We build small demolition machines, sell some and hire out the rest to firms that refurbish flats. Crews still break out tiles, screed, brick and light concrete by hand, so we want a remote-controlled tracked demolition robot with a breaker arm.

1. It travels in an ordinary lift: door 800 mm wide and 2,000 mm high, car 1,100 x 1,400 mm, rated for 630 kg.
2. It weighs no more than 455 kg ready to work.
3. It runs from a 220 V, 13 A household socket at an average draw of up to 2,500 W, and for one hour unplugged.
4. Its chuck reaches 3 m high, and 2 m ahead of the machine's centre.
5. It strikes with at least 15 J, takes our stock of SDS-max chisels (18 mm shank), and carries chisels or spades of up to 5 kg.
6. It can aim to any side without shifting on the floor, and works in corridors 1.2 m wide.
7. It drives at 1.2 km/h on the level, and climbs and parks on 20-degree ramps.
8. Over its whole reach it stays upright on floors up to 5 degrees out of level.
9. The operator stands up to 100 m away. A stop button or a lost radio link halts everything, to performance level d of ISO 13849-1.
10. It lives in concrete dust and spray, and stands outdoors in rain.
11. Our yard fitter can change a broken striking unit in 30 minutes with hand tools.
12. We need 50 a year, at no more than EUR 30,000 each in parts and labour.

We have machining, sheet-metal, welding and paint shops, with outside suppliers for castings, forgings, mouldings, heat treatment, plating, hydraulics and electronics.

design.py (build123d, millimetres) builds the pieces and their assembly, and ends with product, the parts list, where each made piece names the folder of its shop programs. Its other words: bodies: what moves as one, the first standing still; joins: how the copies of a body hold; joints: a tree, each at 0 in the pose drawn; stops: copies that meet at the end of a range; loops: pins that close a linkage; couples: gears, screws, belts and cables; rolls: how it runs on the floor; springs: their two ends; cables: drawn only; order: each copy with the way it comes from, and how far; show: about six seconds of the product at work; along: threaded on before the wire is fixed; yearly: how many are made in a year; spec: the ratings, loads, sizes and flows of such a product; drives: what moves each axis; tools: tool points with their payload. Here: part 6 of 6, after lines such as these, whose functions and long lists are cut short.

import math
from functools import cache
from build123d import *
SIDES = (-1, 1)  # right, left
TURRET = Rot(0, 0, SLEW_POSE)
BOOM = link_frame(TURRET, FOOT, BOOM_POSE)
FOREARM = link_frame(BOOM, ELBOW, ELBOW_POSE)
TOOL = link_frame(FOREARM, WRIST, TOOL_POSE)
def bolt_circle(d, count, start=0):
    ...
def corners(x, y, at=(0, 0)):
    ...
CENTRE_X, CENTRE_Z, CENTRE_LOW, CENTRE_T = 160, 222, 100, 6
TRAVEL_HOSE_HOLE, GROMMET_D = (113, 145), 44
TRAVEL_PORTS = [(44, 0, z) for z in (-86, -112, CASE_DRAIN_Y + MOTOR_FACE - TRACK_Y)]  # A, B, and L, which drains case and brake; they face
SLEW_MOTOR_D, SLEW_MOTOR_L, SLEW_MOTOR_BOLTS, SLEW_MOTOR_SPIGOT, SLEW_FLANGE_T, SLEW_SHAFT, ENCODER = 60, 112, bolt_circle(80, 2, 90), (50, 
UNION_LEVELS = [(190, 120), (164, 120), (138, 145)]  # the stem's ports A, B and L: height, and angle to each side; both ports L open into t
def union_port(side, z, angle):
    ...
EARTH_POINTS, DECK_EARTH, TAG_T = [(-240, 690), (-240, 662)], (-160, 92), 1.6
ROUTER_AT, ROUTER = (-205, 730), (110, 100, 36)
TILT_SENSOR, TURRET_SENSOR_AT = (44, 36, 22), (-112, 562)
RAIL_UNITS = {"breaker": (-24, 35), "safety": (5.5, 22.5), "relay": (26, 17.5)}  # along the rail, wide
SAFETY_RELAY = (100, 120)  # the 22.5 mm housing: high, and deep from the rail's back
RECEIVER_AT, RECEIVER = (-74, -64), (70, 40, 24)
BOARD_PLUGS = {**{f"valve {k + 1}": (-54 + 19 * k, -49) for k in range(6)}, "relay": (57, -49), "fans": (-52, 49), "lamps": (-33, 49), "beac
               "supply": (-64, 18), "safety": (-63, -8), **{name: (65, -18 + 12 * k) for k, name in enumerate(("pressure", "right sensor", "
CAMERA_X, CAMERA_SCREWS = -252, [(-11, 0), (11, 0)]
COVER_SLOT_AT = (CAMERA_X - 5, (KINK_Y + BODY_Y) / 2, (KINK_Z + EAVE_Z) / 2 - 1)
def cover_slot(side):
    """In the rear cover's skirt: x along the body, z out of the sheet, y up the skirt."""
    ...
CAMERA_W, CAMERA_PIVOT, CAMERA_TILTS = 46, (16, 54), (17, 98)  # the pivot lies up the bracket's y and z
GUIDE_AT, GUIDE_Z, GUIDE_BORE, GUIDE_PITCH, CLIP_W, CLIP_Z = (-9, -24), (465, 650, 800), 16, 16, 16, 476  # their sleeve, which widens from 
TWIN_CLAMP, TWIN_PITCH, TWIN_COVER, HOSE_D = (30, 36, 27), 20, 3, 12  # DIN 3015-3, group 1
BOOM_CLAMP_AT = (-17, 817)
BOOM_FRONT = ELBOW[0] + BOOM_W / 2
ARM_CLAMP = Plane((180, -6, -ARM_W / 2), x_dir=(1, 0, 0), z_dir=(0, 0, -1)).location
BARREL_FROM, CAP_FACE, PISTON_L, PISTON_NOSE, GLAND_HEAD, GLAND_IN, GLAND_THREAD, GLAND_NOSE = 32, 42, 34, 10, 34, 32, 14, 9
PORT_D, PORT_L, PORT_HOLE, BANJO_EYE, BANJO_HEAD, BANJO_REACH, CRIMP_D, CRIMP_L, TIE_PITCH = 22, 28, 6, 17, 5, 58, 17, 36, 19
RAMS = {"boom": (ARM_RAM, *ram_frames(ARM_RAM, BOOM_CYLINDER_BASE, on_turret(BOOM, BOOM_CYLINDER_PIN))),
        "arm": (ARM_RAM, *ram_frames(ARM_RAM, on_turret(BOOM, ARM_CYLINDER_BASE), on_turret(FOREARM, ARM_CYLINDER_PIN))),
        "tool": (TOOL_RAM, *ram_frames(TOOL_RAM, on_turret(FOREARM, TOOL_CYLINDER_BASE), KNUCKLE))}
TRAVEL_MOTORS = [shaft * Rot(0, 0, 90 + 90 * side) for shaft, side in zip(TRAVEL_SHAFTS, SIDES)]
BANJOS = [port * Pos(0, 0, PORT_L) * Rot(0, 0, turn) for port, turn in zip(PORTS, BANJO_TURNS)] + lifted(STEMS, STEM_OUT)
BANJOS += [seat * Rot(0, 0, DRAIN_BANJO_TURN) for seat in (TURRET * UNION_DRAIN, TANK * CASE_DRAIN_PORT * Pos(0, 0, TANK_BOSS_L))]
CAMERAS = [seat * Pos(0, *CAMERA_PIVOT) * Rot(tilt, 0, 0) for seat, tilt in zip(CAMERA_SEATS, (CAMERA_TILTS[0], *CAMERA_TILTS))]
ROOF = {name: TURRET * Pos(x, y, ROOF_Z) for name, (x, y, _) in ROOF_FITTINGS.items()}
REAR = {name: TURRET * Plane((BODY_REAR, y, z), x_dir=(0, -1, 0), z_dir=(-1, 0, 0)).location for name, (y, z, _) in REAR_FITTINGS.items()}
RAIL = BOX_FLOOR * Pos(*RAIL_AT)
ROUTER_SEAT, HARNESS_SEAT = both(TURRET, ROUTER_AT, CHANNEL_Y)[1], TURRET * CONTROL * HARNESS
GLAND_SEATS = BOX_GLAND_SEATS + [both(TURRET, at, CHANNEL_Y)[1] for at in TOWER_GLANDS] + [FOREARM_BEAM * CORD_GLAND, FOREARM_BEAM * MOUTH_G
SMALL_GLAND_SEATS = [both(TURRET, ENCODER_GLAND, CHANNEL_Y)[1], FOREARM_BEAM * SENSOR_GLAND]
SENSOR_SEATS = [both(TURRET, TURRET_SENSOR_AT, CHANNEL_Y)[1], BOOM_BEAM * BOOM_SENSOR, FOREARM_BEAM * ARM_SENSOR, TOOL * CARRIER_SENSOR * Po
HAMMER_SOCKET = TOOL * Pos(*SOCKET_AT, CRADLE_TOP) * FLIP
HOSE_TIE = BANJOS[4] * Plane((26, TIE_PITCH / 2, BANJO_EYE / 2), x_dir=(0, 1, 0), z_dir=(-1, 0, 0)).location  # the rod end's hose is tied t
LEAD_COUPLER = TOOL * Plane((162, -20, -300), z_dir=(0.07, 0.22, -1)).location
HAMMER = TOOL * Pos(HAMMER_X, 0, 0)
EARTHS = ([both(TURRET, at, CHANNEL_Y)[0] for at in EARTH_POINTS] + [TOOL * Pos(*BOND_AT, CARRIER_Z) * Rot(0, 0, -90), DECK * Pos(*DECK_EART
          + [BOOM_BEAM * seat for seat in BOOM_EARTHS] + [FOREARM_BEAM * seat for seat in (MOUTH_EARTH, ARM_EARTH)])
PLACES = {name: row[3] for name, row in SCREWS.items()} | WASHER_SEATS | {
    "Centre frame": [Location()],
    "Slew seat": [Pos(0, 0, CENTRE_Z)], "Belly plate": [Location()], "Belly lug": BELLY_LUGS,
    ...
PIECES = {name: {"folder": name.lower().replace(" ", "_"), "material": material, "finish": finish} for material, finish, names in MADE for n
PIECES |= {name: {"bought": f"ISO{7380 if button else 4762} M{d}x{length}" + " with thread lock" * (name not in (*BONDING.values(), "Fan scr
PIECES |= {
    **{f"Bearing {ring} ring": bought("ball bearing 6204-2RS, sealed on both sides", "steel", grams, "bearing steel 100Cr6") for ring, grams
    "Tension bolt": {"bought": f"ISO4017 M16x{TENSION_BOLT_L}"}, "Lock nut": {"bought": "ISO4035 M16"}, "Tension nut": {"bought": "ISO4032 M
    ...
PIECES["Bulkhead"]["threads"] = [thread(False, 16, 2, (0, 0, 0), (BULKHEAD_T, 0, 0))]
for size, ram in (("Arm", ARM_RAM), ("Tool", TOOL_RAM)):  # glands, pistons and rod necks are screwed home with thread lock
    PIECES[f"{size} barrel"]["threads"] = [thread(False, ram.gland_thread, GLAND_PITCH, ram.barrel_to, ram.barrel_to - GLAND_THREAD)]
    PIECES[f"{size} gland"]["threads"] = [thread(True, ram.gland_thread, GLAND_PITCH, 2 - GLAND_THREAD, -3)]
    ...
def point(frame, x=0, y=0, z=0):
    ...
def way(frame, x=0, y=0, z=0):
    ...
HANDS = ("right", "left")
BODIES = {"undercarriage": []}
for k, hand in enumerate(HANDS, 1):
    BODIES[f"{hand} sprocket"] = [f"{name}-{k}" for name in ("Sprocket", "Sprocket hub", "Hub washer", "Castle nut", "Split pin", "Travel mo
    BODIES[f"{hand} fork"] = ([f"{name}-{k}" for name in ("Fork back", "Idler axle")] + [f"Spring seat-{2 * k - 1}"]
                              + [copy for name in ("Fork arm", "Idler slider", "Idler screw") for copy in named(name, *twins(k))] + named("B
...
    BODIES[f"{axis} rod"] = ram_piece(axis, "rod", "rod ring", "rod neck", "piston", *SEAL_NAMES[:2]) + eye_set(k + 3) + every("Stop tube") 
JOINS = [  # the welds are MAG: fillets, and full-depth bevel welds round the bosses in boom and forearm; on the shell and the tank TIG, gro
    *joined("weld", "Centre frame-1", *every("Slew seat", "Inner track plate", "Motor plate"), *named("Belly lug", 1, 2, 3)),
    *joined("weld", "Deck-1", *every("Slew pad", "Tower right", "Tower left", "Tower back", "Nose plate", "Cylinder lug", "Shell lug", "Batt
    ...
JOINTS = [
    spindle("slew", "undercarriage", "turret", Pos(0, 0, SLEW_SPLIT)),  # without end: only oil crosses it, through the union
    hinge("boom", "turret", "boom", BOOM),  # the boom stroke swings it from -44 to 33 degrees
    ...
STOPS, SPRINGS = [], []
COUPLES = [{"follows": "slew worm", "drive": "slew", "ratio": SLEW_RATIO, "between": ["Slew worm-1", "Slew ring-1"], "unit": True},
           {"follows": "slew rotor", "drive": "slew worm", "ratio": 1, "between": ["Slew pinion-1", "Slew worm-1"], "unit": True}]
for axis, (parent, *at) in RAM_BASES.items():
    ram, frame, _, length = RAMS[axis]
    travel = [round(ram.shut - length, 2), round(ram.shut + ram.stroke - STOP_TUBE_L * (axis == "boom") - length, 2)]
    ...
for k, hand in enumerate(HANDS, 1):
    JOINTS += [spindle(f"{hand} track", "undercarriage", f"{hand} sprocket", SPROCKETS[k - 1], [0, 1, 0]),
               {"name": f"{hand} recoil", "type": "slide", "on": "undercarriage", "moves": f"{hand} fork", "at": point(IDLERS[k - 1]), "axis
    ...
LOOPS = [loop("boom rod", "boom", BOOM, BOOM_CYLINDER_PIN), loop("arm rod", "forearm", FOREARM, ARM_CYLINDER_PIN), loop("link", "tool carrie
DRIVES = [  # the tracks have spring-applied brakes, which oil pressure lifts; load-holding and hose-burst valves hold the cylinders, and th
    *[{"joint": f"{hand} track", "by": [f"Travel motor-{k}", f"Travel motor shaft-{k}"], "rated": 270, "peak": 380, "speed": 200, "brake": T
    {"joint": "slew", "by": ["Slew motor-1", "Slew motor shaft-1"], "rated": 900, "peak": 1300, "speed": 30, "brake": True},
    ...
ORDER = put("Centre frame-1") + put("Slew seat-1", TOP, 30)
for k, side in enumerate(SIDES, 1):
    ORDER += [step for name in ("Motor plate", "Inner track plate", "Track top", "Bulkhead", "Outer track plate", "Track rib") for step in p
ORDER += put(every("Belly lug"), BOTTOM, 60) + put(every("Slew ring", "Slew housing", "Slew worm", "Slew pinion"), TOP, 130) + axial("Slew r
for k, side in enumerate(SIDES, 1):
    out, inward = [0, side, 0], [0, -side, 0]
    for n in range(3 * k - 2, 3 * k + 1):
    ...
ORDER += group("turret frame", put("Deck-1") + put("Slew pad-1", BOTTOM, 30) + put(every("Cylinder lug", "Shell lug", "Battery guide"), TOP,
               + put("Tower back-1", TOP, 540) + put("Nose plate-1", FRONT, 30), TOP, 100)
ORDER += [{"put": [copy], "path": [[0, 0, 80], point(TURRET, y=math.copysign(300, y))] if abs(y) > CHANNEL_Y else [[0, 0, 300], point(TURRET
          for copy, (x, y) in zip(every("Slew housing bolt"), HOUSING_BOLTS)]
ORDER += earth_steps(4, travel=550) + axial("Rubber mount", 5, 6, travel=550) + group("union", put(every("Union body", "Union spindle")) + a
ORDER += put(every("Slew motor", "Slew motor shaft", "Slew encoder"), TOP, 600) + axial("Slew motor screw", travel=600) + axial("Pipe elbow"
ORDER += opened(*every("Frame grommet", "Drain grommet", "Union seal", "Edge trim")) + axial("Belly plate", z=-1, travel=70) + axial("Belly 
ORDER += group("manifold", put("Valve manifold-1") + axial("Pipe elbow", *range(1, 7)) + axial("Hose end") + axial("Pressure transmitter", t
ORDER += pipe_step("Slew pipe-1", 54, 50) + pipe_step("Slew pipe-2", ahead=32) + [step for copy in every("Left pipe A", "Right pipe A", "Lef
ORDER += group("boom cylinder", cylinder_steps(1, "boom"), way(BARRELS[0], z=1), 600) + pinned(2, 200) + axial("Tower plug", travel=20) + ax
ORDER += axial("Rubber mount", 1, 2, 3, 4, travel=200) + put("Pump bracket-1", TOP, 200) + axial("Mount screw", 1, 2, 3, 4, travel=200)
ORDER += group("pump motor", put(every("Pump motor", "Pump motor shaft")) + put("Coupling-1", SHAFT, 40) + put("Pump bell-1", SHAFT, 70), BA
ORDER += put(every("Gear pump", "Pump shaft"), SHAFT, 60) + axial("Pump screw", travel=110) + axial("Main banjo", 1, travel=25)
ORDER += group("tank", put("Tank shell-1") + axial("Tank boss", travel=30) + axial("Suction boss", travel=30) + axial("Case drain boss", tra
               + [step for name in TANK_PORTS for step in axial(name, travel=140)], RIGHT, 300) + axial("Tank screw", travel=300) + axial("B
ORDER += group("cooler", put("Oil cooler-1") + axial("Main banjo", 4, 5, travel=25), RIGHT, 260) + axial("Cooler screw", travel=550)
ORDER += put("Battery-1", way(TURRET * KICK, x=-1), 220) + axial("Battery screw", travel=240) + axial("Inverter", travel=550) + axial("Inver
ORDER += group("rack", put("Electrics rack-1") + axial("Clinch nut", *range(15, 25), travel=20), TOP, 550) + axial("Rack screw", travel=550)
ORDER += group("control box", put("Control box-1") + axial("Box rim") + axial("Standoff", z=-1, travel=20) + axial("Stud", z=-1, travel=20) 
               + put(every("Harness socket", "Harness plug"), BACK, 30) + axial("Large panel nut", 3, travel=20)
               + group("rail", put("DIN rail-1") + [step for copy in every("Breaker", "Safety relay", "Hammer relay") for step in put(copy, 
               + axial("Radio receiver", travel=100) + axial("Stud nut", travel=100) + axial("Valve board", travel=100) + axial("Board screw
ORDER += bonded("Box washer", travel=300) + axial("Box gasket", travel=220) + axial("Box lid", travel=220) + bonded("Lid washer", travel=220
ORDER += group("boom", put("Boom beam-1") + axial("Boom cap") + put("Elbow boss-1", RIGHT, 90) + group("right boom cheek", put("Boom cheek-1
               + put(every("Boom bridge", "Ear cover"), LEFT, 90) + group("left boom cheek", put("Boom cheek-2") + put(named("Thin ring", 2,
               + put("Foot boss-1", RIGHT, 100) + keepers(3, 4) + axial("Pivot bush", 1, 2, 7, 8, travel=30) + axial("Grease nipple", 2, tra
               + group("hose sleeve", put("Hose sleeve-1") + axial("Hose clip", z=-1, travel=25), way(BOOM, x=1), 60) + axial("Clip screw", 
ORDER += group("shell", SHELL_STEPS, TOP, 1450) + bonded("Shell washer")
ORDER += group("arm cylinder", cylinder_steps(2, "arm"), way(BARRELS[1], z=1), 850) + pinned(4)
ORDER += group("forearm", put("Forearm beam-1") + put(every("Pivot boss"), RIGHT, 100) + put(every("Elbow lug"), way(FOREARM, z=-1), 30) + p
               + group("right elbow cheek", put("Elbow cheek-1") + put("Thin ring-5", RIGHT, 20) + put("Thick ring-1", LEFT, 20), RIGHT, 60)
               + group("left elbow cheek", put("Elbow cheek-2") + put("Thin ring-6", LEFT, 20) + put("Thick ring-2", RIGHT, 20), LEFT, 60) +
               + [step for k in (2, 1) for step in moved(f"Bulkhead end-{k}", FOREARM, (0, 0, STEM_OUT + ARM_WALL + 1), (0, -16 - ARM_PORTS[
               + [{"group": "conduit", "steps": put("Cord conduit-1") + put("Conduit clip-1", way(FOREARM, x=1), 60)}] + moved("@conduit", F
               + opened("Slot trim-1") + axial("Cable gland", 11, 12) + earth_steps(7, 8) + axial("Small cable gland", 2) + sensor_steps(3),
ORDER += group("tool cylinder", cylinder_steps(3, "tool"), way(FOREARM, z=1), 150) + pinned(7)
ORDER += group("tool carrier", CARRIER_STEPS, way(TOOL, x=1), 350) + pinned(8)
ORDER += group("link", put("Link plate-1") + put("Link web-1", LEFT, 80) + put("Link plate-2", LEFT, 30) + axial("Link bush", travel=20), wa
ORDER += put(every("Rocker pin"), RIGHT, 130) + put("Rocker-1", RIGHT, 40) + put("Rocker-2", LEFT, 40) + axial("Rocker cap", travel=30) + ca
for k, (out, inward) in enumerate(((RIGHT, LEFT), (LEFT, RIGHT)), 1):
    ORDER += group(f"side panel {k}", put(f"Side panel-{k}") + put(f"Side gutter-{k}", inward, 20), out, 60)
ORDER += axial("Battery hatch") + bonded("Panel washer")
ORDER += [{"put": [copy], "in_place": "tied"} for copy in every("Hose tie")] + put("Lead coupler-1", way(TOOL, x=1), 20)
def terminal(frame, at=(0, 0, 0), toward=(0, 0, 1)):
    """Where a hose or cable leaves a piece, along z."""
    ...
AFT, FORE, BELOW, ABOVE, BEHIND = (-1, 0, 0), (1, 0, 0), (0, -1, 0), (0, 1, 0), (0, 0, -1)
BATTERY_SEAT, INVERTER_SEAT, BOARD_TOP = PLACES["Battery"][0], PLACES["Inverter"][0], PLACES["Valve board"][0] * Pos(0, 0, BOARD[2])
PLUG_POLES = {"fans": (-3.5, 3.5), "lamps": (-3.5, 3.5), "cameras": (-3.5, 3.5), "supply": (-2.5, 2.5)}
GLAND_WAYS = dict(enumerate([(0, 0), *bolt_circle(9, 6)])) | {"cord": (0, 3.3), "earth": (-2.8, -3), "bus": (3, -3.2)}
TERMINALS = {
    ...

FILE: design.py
    **{f"{hand} camera": terminal(unit, (0, -CAMERA_W / 2, -6), BELOW) for hand, unit in zip(HANDS, CAMERAS)},
    **{f"{hand} slot": terminal(TURRET, (CAMERA_X - 45, side * COVER_SLOT_AT[1], COVER_SLOT_AT[2]), cover_slot(side).z_dir) for hand, side in zip(HANDS, SIDES)},
    **{name: terminal(ROOF[name], (0, 0, -z), BEHIND) for name, z in (("socket", 35), ("key", 30), ("reset", 30), ("stop", 45))},
    **{f"rear {name}": terminal(REAR[name], (0, 0, -z), BEHIND) for name, z in (("inlet", 30), ("stop", 45), ("camera", 24), ("beacon", 30), ("sensor right", 22), ("sensor left", 22), ("radio", 14), ("router", 14))},
    "rear stop 2": terminal(REAR["stop"], (0, 6, -45), BEHIND), "inlet earth": terminal(REAR["inlet"], (-10, 10, -30), BEHIND), **{f"earth {k}": terminal(tag, (-18, 0, TAG_T)) for k, tag in enumerate(EARTHS, 1) if k != 3},
    **{f"router {name}": terminal(ROUTER_SEAT, (x, -ROUTER[1] / 2, 22), BELOW) for name, x in (("supply", -35), ("video", 20), ("antenna", 40))},
    **{name: terminal(RAIL, (RAIL_UNITS[unit][0] + x, side * 42, z), (0, side, 0)) for name, unit, x, side, z in (
        ("breaker in", "breaker", -8, -1, 43), ("breaker out", "breaker", 9, -1, 43), ("relay in", "relay", 0, -1, 43), ("relay out", "relay", 0, -1, 30), ("relay coil", "relay", 0, 1, 35))},
    **{f"safety {k}": terminal(RAIL, (RAIL_UNITS["safety"][0] + x, -SAFETY_RELAY[0] / 2, z), BELOW) for k, (x, z) in enumerate(corners(5, 10, (0, 80)), 1)},
    "safety supply": terminal(RAIL, (RAIL_UNITS["safety"][0], SAFETY_RELAY[0] / 2, 80), ABOVE),
    **{f"receiver {name}": terminal(PLACES["Radio receiver"][0], (RECEIVER[0] / 2, y, 13), FORE) for name, y in (("antenna", -12), ("stop", 0), ("data", 12))},
    **{f"plug {name}" + f" {k}" * (name in PLUG_POLES): terminal(BOARD_TOP, (x + dx, y, 0)) for name, (x, y) in BOARD_PLUGS.items() for k, dx in enumerate(PLUG_POLES.get(name, (0,)), 1)},
    **{f"channel {k}": terminal(TURRET, at, BEHIND) for k, at in enumerate(((-154, -8, 590), (-146, -20, 590), (-136, -20, 590)), 1)},
    "hammer": terminal(TOOL, (14, 54, -370), ABOVE), "tool camera": terminal(CAMERAS[2], (12, 4, -16), BEHIND), "cradle earth": terminal(EARTHS[2], (-22, 0, TAG_T / 2), AFT),
    **{f"gland {n}.{k}": seat * Pos(*at) for n, seat in enumerate(GLAND_SEATS, 1) for k, at in GLAND_WAYS.items()}, **dict(zip(("encoder gland", "sensor gland"), SMALL_GLAND_SEATS)),
    **{f"harness {name} {k}": terminal(HARNESS_SEAT, (x, y, z), toward) for name, z, toward in (("socket", -12, BEHIND), ("plug", 48, (0, 0, 1))) for k, (x, y) in enumerate(bolt_circle(30, 11), 1)},
    **{f"{link} sensor {name}": terminal(seat, (x, 0, TILT_SENSOR[2])) for link, seat in zip(("turret", "boom", "forearm", "carrier"), SENSOR_SEATS) for name, x in (("in", -10), ("out", 10))},
    **{f"encoder {name}": terminal(PLACES["Slew encoder"][0], (0, y, ENCODER[1])) for name, y in (("in", 8), ("out", -8))},
    "hammer socket": terminal(HAMMER_SOCKET, (0, 0, -24), BEHIND), "hammer plug": terminal(HAMMER_SOCKET, (0, 0, 48)),
    "coupler": LEAD_COUPLER, "tie": HOSE_TIE * Pos(TIE_PITCH / 2, 0),
}
BEND = 3.6  # the least radius of a cable's bend, in diameters
# Compact hose for 21 MPa (SAE 100R17): DN6, which may bend to R 40, DN8 on the tool cylinder and DN10 in the main lines; the suction hose is DN19 with a wire helix
HOSE_BENDS = {HOSE_D: 50, 14: 55, 16: 65, 28: 84}  # outside diameter: the radius that it is laid at


def run(body, frame, radius, *steps):
    """A stretch that is tied to one body. Steps are corners in the frame, or a terminal's name with distances along it; every corner is rounded."""
    line = [p for step in steps for p in ([(TERMINALS[step[0]] * Pos(0, 0, z)).position for z in step[1:]] if isinstance(step[0], str) else [(frame * Pos(*step)).position])]
    ways = [(b - a).normalized() for a, b in zip(line, line[1:])]
    halves = [0, *[math.tan(math.radians(a.get_angle(b)) / 2) for a, b in zip(ways, ways[1:])], 0]
    room = [(b - a).length / max(h + k, 1e-6) for a, b, h, k in zip(line, line[1:], halves, halves[1:])]
    points = [(line[0], ways[0])]
    for k in range(1, len(line) - 1):
        trim = min(radius, room[k - 1], room[k]) * halves[k]
        points += [(line[k] - ways[k - 1] * trim, ways[k - 1]), (line[k] + ways[k] * trim, ways[k])]
    points.append((line[-1], ways[-1]))
    points = [here for here, after in zip(points, points[1:]) if (here[0] - after[0]).length > 0.5] + points[-1:]
    return [[body, [round(v, 2) for v in p], [round(v, 4) for v in toward]] for p, toward in points]


def cable(d, *runs, finish="black rubber"):
    """Between its runs it hangs free."""
    return {"d": d, "finish": finish, "through": sum(runs, [])}


def inside(d, *steps):
    return run("turret", TURRET, BEND * d, *steps)


def hose(d, *steps):
    return run("turret", TURRET, HOSE_BENDS[d], *steps)


def on_boom(d, *steps):
    return run("boom", BOOM, 12 * d, *steps)


def on_forearm(d, *steps):
    return run("forearm", FOREARM, 12 * d, *steps)


def on_carrier(d, *steps):
    return run("tool carrier", TOOL, 12 * d, *steps)


def banjo_end(axis, k):
    return run(f"{axis} barrel", TURRET, 0, (f"banjo {k}", 12, 0))


def up_the_boom(lane, x, y, sag):
    """Out of the boom's window in a loop, and onto its back. The loop hangs free, but is listed on the boom"""
    back, side = 9 * lane - 10, -58 - 6 * lane
    return (-64 + 9 * lane, y, 20), (x, y, 170), (x, y, 280), (x, side, 280), (x, side, sag + 10), (-185 - 9 * lane, side, sag), (-190 - 9 * lane, back, 420), (-102, back, 510)


def over_the_elbow(d, lane, loop, *steps):
    """Over the boom's cap in a second loop, which is likewise listed on the forearm, and to the plate in the tube's mouth"""
    over = 12 * lane + 4
    return on_forearm(d, (-62, over, 135), (-74 + loop, over, 200), (-34 + loop, over, 274), (12 + loop, over, 300), (34 + loop, over, 256), *steps)


def boom_top(lane):
    return (-103, 9 * lane - 10, 962), (-88, 9 * lane - 10, 994)


def spare_bow(y):
    """60 mm that a hose draws round the foot pin as the boom moves. It hangs free, but is listed on the turret"""
    return (-75, y, 600), (-75, y, 665), (8, y, 722)


def sleeved(lane):
    """Up the boom's face, one before the other, and side by side into the clamp."""
    x, y = GUIDE_AT[0] + (lane - 0.5) * GUIDE_PITCH, GUIDE_AT[1]
    return (x, y, 110 + 8 * lane), (x, y, GUIDE_Z[1] + 10), (f"boom clamp {lane}", -TWIN_CLAMP[0], -TWIN_CLAMP[0] / 2)


def elbow_loop(lane):
    """From the boom's clamp to the banjo under the forearm. It hangs free between the clamps; a part of it is listed on each link"""
    x, y, shift = BOOM_FRONT + TWIN_CLAMP[2] / 2, BOOM_CLAMP_AT[0] + (lane - 0.5) * TWIN_PITCH, ARM_CLAMP.position.Y - BOOM_CLAMP_AT[0]
    return (run("boom", BOOM, 56, (f"boom clamp {lane}", 0), (x, y, 915), (x + 16.5, y + 0.2 * shift, 931.5))
            + run("forearm", BOOM, 56, (82, y + 0.8 * shift, 931.5), (91.5, y + shift, 922), (f"forearm clamp {lane}", -25, 25), (f"banjo {7 + lane}", 15, 0)))


def travel_hose(side, k):
    """From the union's stem, through the centre frame's rear wall, straight into the motor."""
    port, end = union_port(side, *UNION_LEVELS[k]), (TRAVEL_MOTORS[(side + 1) // 2] * Pos(TRAVEL_PORTS[k])).position
    start = port.position
    corner = (port * Pos(0, 0, (end.Y - start.Y) / way(port, z=1)[1])).position
    wall = [(x, end.Y, TRAVEL_HOSE_HOLE[1]) for x in (18 - CENTRE_X, -12 - CENTRE_X)]
    return cable(HOSE_D, run("undercarriage", Location(), HOSE_BENDS[HOSE_D], tuple(start), tuple(corner), *wall, (end.X + 70, end.Y, end.Z), tuple(end)))


def laid(d, *steps, finish="black rubber"):
    return cable(d, inside(d, *steps), finish=finish)


# Rails
#   220 V in: mains inlet, 13 A -> residual-current breaker -> charger. The inlet's earth goes to a screw of its own on the tower; from a second screw earth wires bridge foot, elbow and wrist, each between screws of its own on boom, forearm and cradle.
#   48 V: battery, switched on by the key, 100 A fuse, 16 mm2 -> contactor -> motor controller (60 A; three phases of 6 mm2 and the Hall cable to the pump motor) and inverter; the converter hangs on the battery's own fused outlet.
#   220 V out: inverter, earthed to a screw of its own on the deck, with its own 30 mA trip, 13 A -> auxiliary socket, and hammer relay -> socket on the cradle -> hammer (6 A, 2 x 1.5 mm2, up the arm).
#   24 V: converter, 15 A -> valve board (8 A fuse) -> fans, lamps, warning light, cameras, router (which feeds the rear camera), radio receiver (serial), safety relay and both CAN buses.
#   24 V for coils: board -> safety relay -> board -> twelve valve coils (0.8 A, three at a time, each with a PWM switch and a shunt; four cores a valve) and the hammer relay's coil.
#   5 V: the board's regulator, 1 A -> controller, two ultrasonic sensors and the manifold's supply pressure transmitter (analogue inputs); the speed signal goes to the motor controller.
#   CAN, four cores with 24 V: turret tilt sensor, slew encoder and the cylinders' six pressure transmitters (0.2 A in all); tilt sensors of boom, forearm and carrier, and from the last the tool camera's supply.
# The safety relay's two channels run in series through the receiver's stop contacts (the operator's button, or a lost link), the rear button and the roof button. It drops the contactor, whose
# mirror contact it reads back, and the coil rail: pump and hammer stop, the valves centre, the load-holding valves hold the arm and the track brakes close. The reset button arms it again.
# The shell's 24 V devices share the harness plug; its key, aerial, video and 220 V leads are plugged at their devices.
# Oil: tank -> pump -> manifold -> cooler -> filter -> tank; two pipes from their valve to the slew motor; two pipes to the union, and two hoses on, for each travel motor; two hoses to each cylinder.
# Leak oil: port L of each travel motor -> hose -> the union's fifth way -> hose -> a boss of its own on the tank. It passes no valve, cooler or filter, so shaft seals and brake springs see no back-pressure.
CABLES = [
    # oil
    *[travel_hose(side, k) for side in SIDES for k in range(len(TRAVEL_PORTS))],
    cable(12, hose(12, ("banjo 9", 0, 21), (-94, 42, 480), (-99, -77, 499), (-102, -126, 560), ("banjo 10", 45, 0))),
    cable(28, hose(28, ("strainer", 0), ("pump inlet", 84, 0))),
    cable(16, hose(16, ("pump outlet", 0, 68), ("manifold P", 92, 0))),
    cable(16, hose(16, ("manifold T", 0, 36), (178, -321, 413), ("cooler inlet", 50, 0))),

    cable(16, hose(16, ("cooler outlet", 0, 40), ("filter", 96, 0))),
    cable(12, hose(12, ("valve 5 A", 0, 21), (25, -49, 531), *spare_bow(-46), (-16, -26, 774)),
          on_boom(12, (34, -19, 18), *sleeved(0)), elbow_loop(0)),
    cable(12, hose(12, ("valve 5 B", 0, 8), (7, 52, 568), *spare_bow(-30), (-11, -15, 762)),
          on_boom(12, (48, -11, 32), *sleeved(1)), elbow_loop(1)),
    cable(14, on_forearm(14, ("stem 0", 0, 207), (60, -14, 300), (145, -16, 338)),
          run("tool barrel", FOREARM, 170, ("tie", -6, 59), (376, -32, 339), ("banjo 6", 48, 0))),
    cable(14, on_forearm(14, ("stem 1", 0, 243), (62, 14, 312), (125, 24, 335)), banjo_end("tool", 5)),
    cable(12, hose(12, ("valve 4 B", 0, 23), (35, -16, 516), *spare_bow(22), (-10, 17, 761)),
          on_boom(12, (42, 2, 12), (15, 0, 61)), banjo_end("arm", 3)),
    cable(12, hose(12, ("valve 4 A", 0, 24), (1, -30, 508), (-23, 26, 550), *spare_bow(40), (-1, 39, 756)),
          on_boom(12, (58, 24, 24), (2, 24, 113), (-10, 24, 382)), banjo_end("arm", 4)),
    cable(12, hose(12, ("valve 6 B", 0, 41), (58, 54, 526), (27, 47, 594), (79, 9, 643)), banjo_end("boom", 2)),
    cable(12, hose(12, ("valve 6 A", 0, 12), (51, 34, 475), (81, 35, 505)), banjo_end("boom", 1)),
    # 220 V
    laid(9, ("rear inlet", 0, 32), (-326, -177, 633), (-249, 61, 598), (-167, 156, 595), (108, 164, 534), ("gland 1.0", 55, -45), ("breaker in", 0)),
    laid(9, ("breaker out", 0, 21), ("gland 2.0", -21, 55), (140, 190, 565), ("charger mains", 35, 0)),
    laid(7, ("inverter out", 0, 45), (200, 150, 500), ("gland 3.0", 55, -16), ("relay in", 19, 0)),
    laid(7, ("inverter out 2", 0, 39), (-180, 78, 587), (-237, 48, 606), (-320, -100, 654), ("socket", 77, 0)),
    laid(4, ("inlet earth", 0, 30), ("earth 1", 30, 0), finish="green rubber"),
    laid(4, ("inverter earth", 0, 18), (-143, 100, 405), ("earth 4", 22, 0), finish="green rubber"),
    cable(7, inside(7, ("relay out", 0, 19), ("gland 4.0", -20, 52), (23, 86, 516), ("gland 10.cord", 45, -30), ("channel 1", 33, 0)),
          on_boom(7, *up_the_boom(0, -50, -8, 110), *boom_top(0)),
          over_the_elbow(7, 0, 0, (-21, 12, 219), ("gland 12.cord", 46, -28), ("conduit", -15, 580), (725, -26, 196), ("gland 11.cord", -66, 48), (809, 98, 168)),
          on_carrier(7, (28, 98, -70), ("hammer socket", 59, 0))),
    cable(7, on_carrier(7, ("hammer plug", 0, 20), ("hammer", 30, 0))),
    cable(5, inside(5, ("earth 2", 0, 39), (-225, -90, 585), (-187, 66, 597), ("gland 10.earth", 46, -43), ("channel 2", 47, 0)),
          on_boom(5, *up_the_boom(1, -41, -21, 125)[:-1], ("earth 5", 24, 0))),
    cable(5, on_boom(5, ("earth 6", 0, 20), *boom_top(1)), over_the_elbow(5, 1, 14, (-18, 18, 242), ("earth 7", 30, 0))),
    cable(5, on_forearm(5, ("earth 8", 0, 36), (863, 82, 166)), on_carrier(5, (64, 94, -131), ("cradle earth", 25, 0))),
    # 48 V
    laid(10, ("battery +", 0, 32), (109, 262, 575), ("contactor in", 34, 0), finish="red rubber"),
    laid(10, ("contactor out", 0, 35), (49, 224, 579), ("drive +", 33, 0), finish="red rubber"),
    laid(10, ("contactor out 2", 0, 37), (221, 262, 573), ("inverter +", 57, 0), finish="red rubber"),
    laid(10, ("battery -", 0, 33), ("drive -", 89, 0)),
    laid(10, ("battery - 2", 0, 53), (200, 244, 600), ("inverter -", 60, 0)),
    laid(10, ("charger out", 0, 47), (-170, 200, 630), ("battery charge", 52, 0)),
    laid(6, ("battery aux", 0, 24), (-58, 192, 551), ("converter in", 25, 0)),
    laid(12, ("drive phases", 0, 50), (-199, 90, 582), (-199, -184, 575), ("motor phases", 50, 0), finish="orange rubber"),
    laid(5, ("drive Hall", 0, 18), (-181, 79, 553), (-181, -205, 557), ("motor Hall", 18, 0)),
    # the stop circuit
    laid(4, ("safety 1", 0, 22), (118, 117, 668), ("harness socket 5", 9, 0)),
    laid(4, ("safety 2", 0, 32), (98, 129, 677), ("harness socket 4", 25, 0)),
    laid(4, ("safety 3", 0, 15), (108, 136, 640), ("receiver stop", 18, 0)),
    laid(4, ("safety 4", 0, 22), (123, 121, 662), ("gland 5.4", -16, 33), (184, 201, 531), ("contactor coil", 23, 0)),
    laid(4, ("harness plug 5", 0, 60), (-309, 102, 687), ("rear stop", 14, 0)),
    laid(4, ("rear stop 2", 0, 30), ("stop", 40, 0)),
    laid(4, ("harness plug 4", 0, 30), (-285, 116, 705), (-310, 60, 770), ("reset", 45, 0)),
    laid(4, ("plug safety", 0, 11), (131, 112, 765), ("safety supply", 21, 0)),
    laid(4, ("battery key", 0, 60), ("key", 60, 0)),
    # 24 V and signals
    laid(4, ("converter +", 0, 9), ("gland 5.5", 41, -15), (108, 106, 685), ("plug supply 1", 19, 0), finish="red rubber"),
    laid(4, ("converter -", 0, 42), ("gland 5.6", 58, -20), (56, 133, 680), ("plug supply 2", 32, 0)),
    laid(4, ("receiver antenna", 0, 18), (95, 89, 647), ("gland 5.0", -30, 35), (-51, 166, 584), (-217, 150, 654), ("rear radio", 33, 0)),
    laid(4, ("receiver data", 0, 26), (95, 92, 687), ("plug receiver", 17, 0)),
    laid(4, ("plug relay", 0, 16), (122, 102, 765), ("relay coil", 28, 0)),
    laid(4, ("plug valve 1", 0, 16), ("gland 6.1", -41, 23), ("gland 9.1", 50, -23), (-28, 14, 497), (-83, -120, 493), (-100, -130, 546), ("coils 1", 40, 0)),
    laid(4, ("plug valve 2", 0, 83), ("gland 6.2", -17, 35), ("gland 9.2", 30, -28), (5, 18, 482), (-68, -126, 518), ("coils 2", 49, 0)),
    laid(4, ("plug valve 3", 0, 40), ("gland 6.3", -28, 95), ("gland 9.3", 31, -38), (14, -71, 486), (-22, -128, 534), ("coils 3", 36, 0)),
    laid(4, ("plug valve 4", 0, 16), ("gland 6.4", -32, 100), ("gland 9.4", 31, -29), (60, 1, 505), (78, -106, 445), (30, -115, 524), ("coils 4", 57, 0)),
    laid(4, ("plug valve 5", 0, 19), ("gland 6.5", -29, 80), ("gland 9.5", 53, -18), (81, -22, 475), (84, -110, 480), (77, -143, 538), ("coils 5", 34, 0)),
    laid(4, ("plug valve 6", 0, 10), ("gland 6.6", -17, 52), ("gland 9.6", 54, -49), (80, -44, 480), (81, -93, 505), (100, -147, 532), ("coils 6", 40, 0)),
    laid(4, ("plug pressure", 0, 50), (23, 148, 689), ("gland 6.0", -22, 71), ("gland 9.0", 50, -30), (72, -54, 465), (17, -82, 490), ("transmitter", 27, 0)),
    laid(4, ("plug router", 0, 19), ("gland 7.6", -54, 37), (-149, 162, 601), ("router supply", 28, 0)),
    laid(4, ("plug drive", 0, 26), (-20, 146, 681), ("gland 7.0", -14, 40), ("drive signal", 19, 0)),
    laid(4, ("router video", 0, 16), (-295, 78, 677), ("rear camera", 58, 0)),
    laid(4, ("router antenna", 0, 20), (-262, 130, 660), ("rear router", 50, 0)),
    # the shell's harness
    laid(4, ("plug fans 1", 0, 60), ("harness socket 6", 7, 0)),
    laid(4, ("plug fans 2", 0, 46), ("harness socket 7", 59, 0)),
    laid(4, ("plug lamps 1", 0, 54), ("harness socket 8", 48, 0)),
    laid(4, ("plug lamps 2", 0, 40), ("harness socket 9", 50, 0)),
    laid(4, ("plug beacon", 0, 46), ("harness socket 3", 27, 0)),
    laid(4, ("plug cameras 1", 0, 53), ("harness socket 2", 14, 0)),
    laid(4, ("plug cameras 2", 0, 20), ("harness socket 1", 45, 0)),
    laid(4, ("plug right sensor", 0, 22), (10, 104, 690), ("harness socket 11", 50, 0)),
    laid(4, ("plug left sensor", 0, 30), (-8, 117, 698), ("harness socket 10", 50, 0)),
    laid(4, ("harness plug 6", 0, 60), (-302, 112, 779), (-293, -286, 785), (235, -273, 800), ("right fan", 62, 0)),
    laid(4, ("harness plug 7", 0, 30), (-120, 300, 785), (250, 300, 785), ("left fan", 60, 0)),
    laid(4, ("harness plug 8", 0, 70), (-302, 132, 792), (-294, -277, 807), (249, -310, 769), ("right lamp", 29, 0)),
    laid(4, ("harness plug 9", 0, 87), (-106, 281, 790), (262, 303, 770), ("left lamp", 30, 0)),
    laid(4, ("harness plug 3", 0, 30), (-280, 116, 690), ("rear beacon", 40, 0)),
    laid(4, ("harness plug 2", 0, 19), (-299, 104, 673), (-301, -143, 699), (-302, -290, 846), ("right slot", -11, 30), ("right camera", 21, 0)),
    laid(4, ("harness plug 1", 0, 97), (-280, 139, 688), (-302, 290, 846), ("left slot", -12, 33), ("left camera", 21, 0)),
    laid(4, ("harness plug 11", 0, 40), (-330, 80, 640), (-345, -322, 636), ("rear sensor right", 26, 0)),
    laid(4, ("harness plug 10", 0, 50), (-335, 130, 650), (-345, 322, 636), ("rear sensor left", 26, 0)),
    # CAN
    laid(4, ("plug turret bus", 0, 54), (-29, 143, 676), ("gland 8.1", -20, 36), ("turret sensor in", 14, 0)),
    laid(4, ("turret sensor out", 0, 16), ("encoder gland", 32, -19), (-111, 28, 526), ("encoder in", 30, 0)),
    laid(4, ("encoder out", 0, 20), (-70, -40, 506), (-60, -110, 508), ("gauge 2 rear", 22, 0)),
    laid(4, ("gauge 2 front", 0, 17), ("gauge 4 rear", 17, 0)),
    laid(4, ("gauge 4 front", 0, 17), ("gauge 6 rear", 17, 0)),
    laid(4, ("gauge 6 front", 0, 52), ("gauge 5 front", 52, 0)),
    laid(4, ("gauge 5 rear", 0, 22), (50, -196, 516), ("gauge 3 front", 22, 0)),
    laid(4, ("gauge 3 rear", 0, 22), (10, -196, 516), ("gauge 1 front", 22, 0)),
    cable(4, inside(4, ("plug arm bus", 0, 27), (-2, 142, 649), ("gland 8.4", -34, 53), ("gland 10.bus", 45, -29), ("channel 3", 71, 0)),
          on_boom(4, *up_the_boom(2, -33, -21, 200), (-98, 76, 537), ("boom sensor in", 33, 0))),
    cable(4, on_boom(4, ("boom sensor out", 0, 20), (-100, 56, 672), (-102, 22, 700), (-102, 20, 900), *boom_top(2)),
          over_the_elbow(4, 2, 26, (-40, 36, 240), ("gland 12.bus", 58, -20), (120, 26, 186), (464, 22, 186), (520, -10, 190), ("sensor gland", -50, 70), ("forearm sensor in", 23, 0))),
    cable(4, on_forearm(4, ("forearm sensor out", 0, 23), (770, 77, 170), (858, 87, 157)), on_carrier(4, (-40, 103, -40), ("carrier sensor in", 25, 0))),
    cable(4, on_carrier(4, ("carrier sensor out", 0, 19), (-20, 92, -205), (20, 62, -226), (83, 66, -220), (144, -1, -224), (177, -26, -216), ("coupler", -34, -20))),
    cable(4, on_carrier(4, ("coupler", 20, 39), (178, 29, -498), (194, 32, -570), ("tool camera", 25, 0))),
]
product = {
    "name": "Tracked demolition robot with electric hammer", "yearly": 50, "pieces": PIECES, "bodies": BODIES, "joins": JOINS, "joints": JOINTS, "stops": STOPS, "loops": LOOPS, "couples": COUPLES, "springs": SPRINGS,
    "rolls": {"along": [1, 0, 0], "wheels": [[f"{hand} track", f"Sprocket-{k}"] for k, hand in enumerate(HANDS, 1)], "driven_by": "right track"},  # each track has its own motor, and they steer by skidding; it runs on the belts
    "drives": DRIVES, "cables": CABLES, "order": ORDER,
    # At full reach it would tip on 8.4 degrees when slewed to the side, and on about 4 to the rear, so there the controller holds the chuck within 2 m of the centre, and to the rear closer still on a sloping floor. The tilt sensors and the slew encoder give the pose, and the pressures on both sides of the three pistons, read also with the valves shut, the force at the chuck.
    # Hammer on or off, the controller stops any move that leaves under 5 degrees to tipping with that force, and eases the feed back at about 500 N (0.8 MPa in the boom's cylinder as drawn, read to 0.04).
    "tools": [{"on": "Hammer chuck-1", "at": point(HAMMER, z=-920), "payload_kg": 5}],
    "show": [{"move": {"arm stroke": 175, "tool stroke": 30}, "seconds": 1.2}, {"move": {"right track": 150, "left track": 150, "slew": 35}, "seconds": 1.2},
             {"move": {"boom stroke": -140, "arm stroke": 140, "tool stroke": 25}, "seconds": 1.4}, {"move": {"boom stroke": 50, "arm stroke": 330, "tool stroke": -105, "slew": -20}, "seconds": 2},
             {"move": {"boom stroke": 0, "arm stroke": 0, "tool stroke": 0, "slew": 0}, "seconds": 1.6}],
    "spec": {"grams": 455000, "size": [None, None, 1875], "volts": 220, "watts": 2500, "run_hours": 1, "use": "vehicle", "loads": [{"in": copy, "bar": 140} for copy in ("Arm barrel-1", "Tool barrel-1")],
             "flows": [{"of": "hydraulic oil", "bar": 140, "in": point(end, z=-4), "out": point(frame, z=z, x=ram.rod / 2 + 4), "bore": 4}
                       for k, (ram, frame, _, _) in enumerate(RAMS.values()) for end, z in zip(BANJOS[2 * k:], (CAP_FACE + 8, ram.barrel_to - GLAND_IN - 5))]},
}
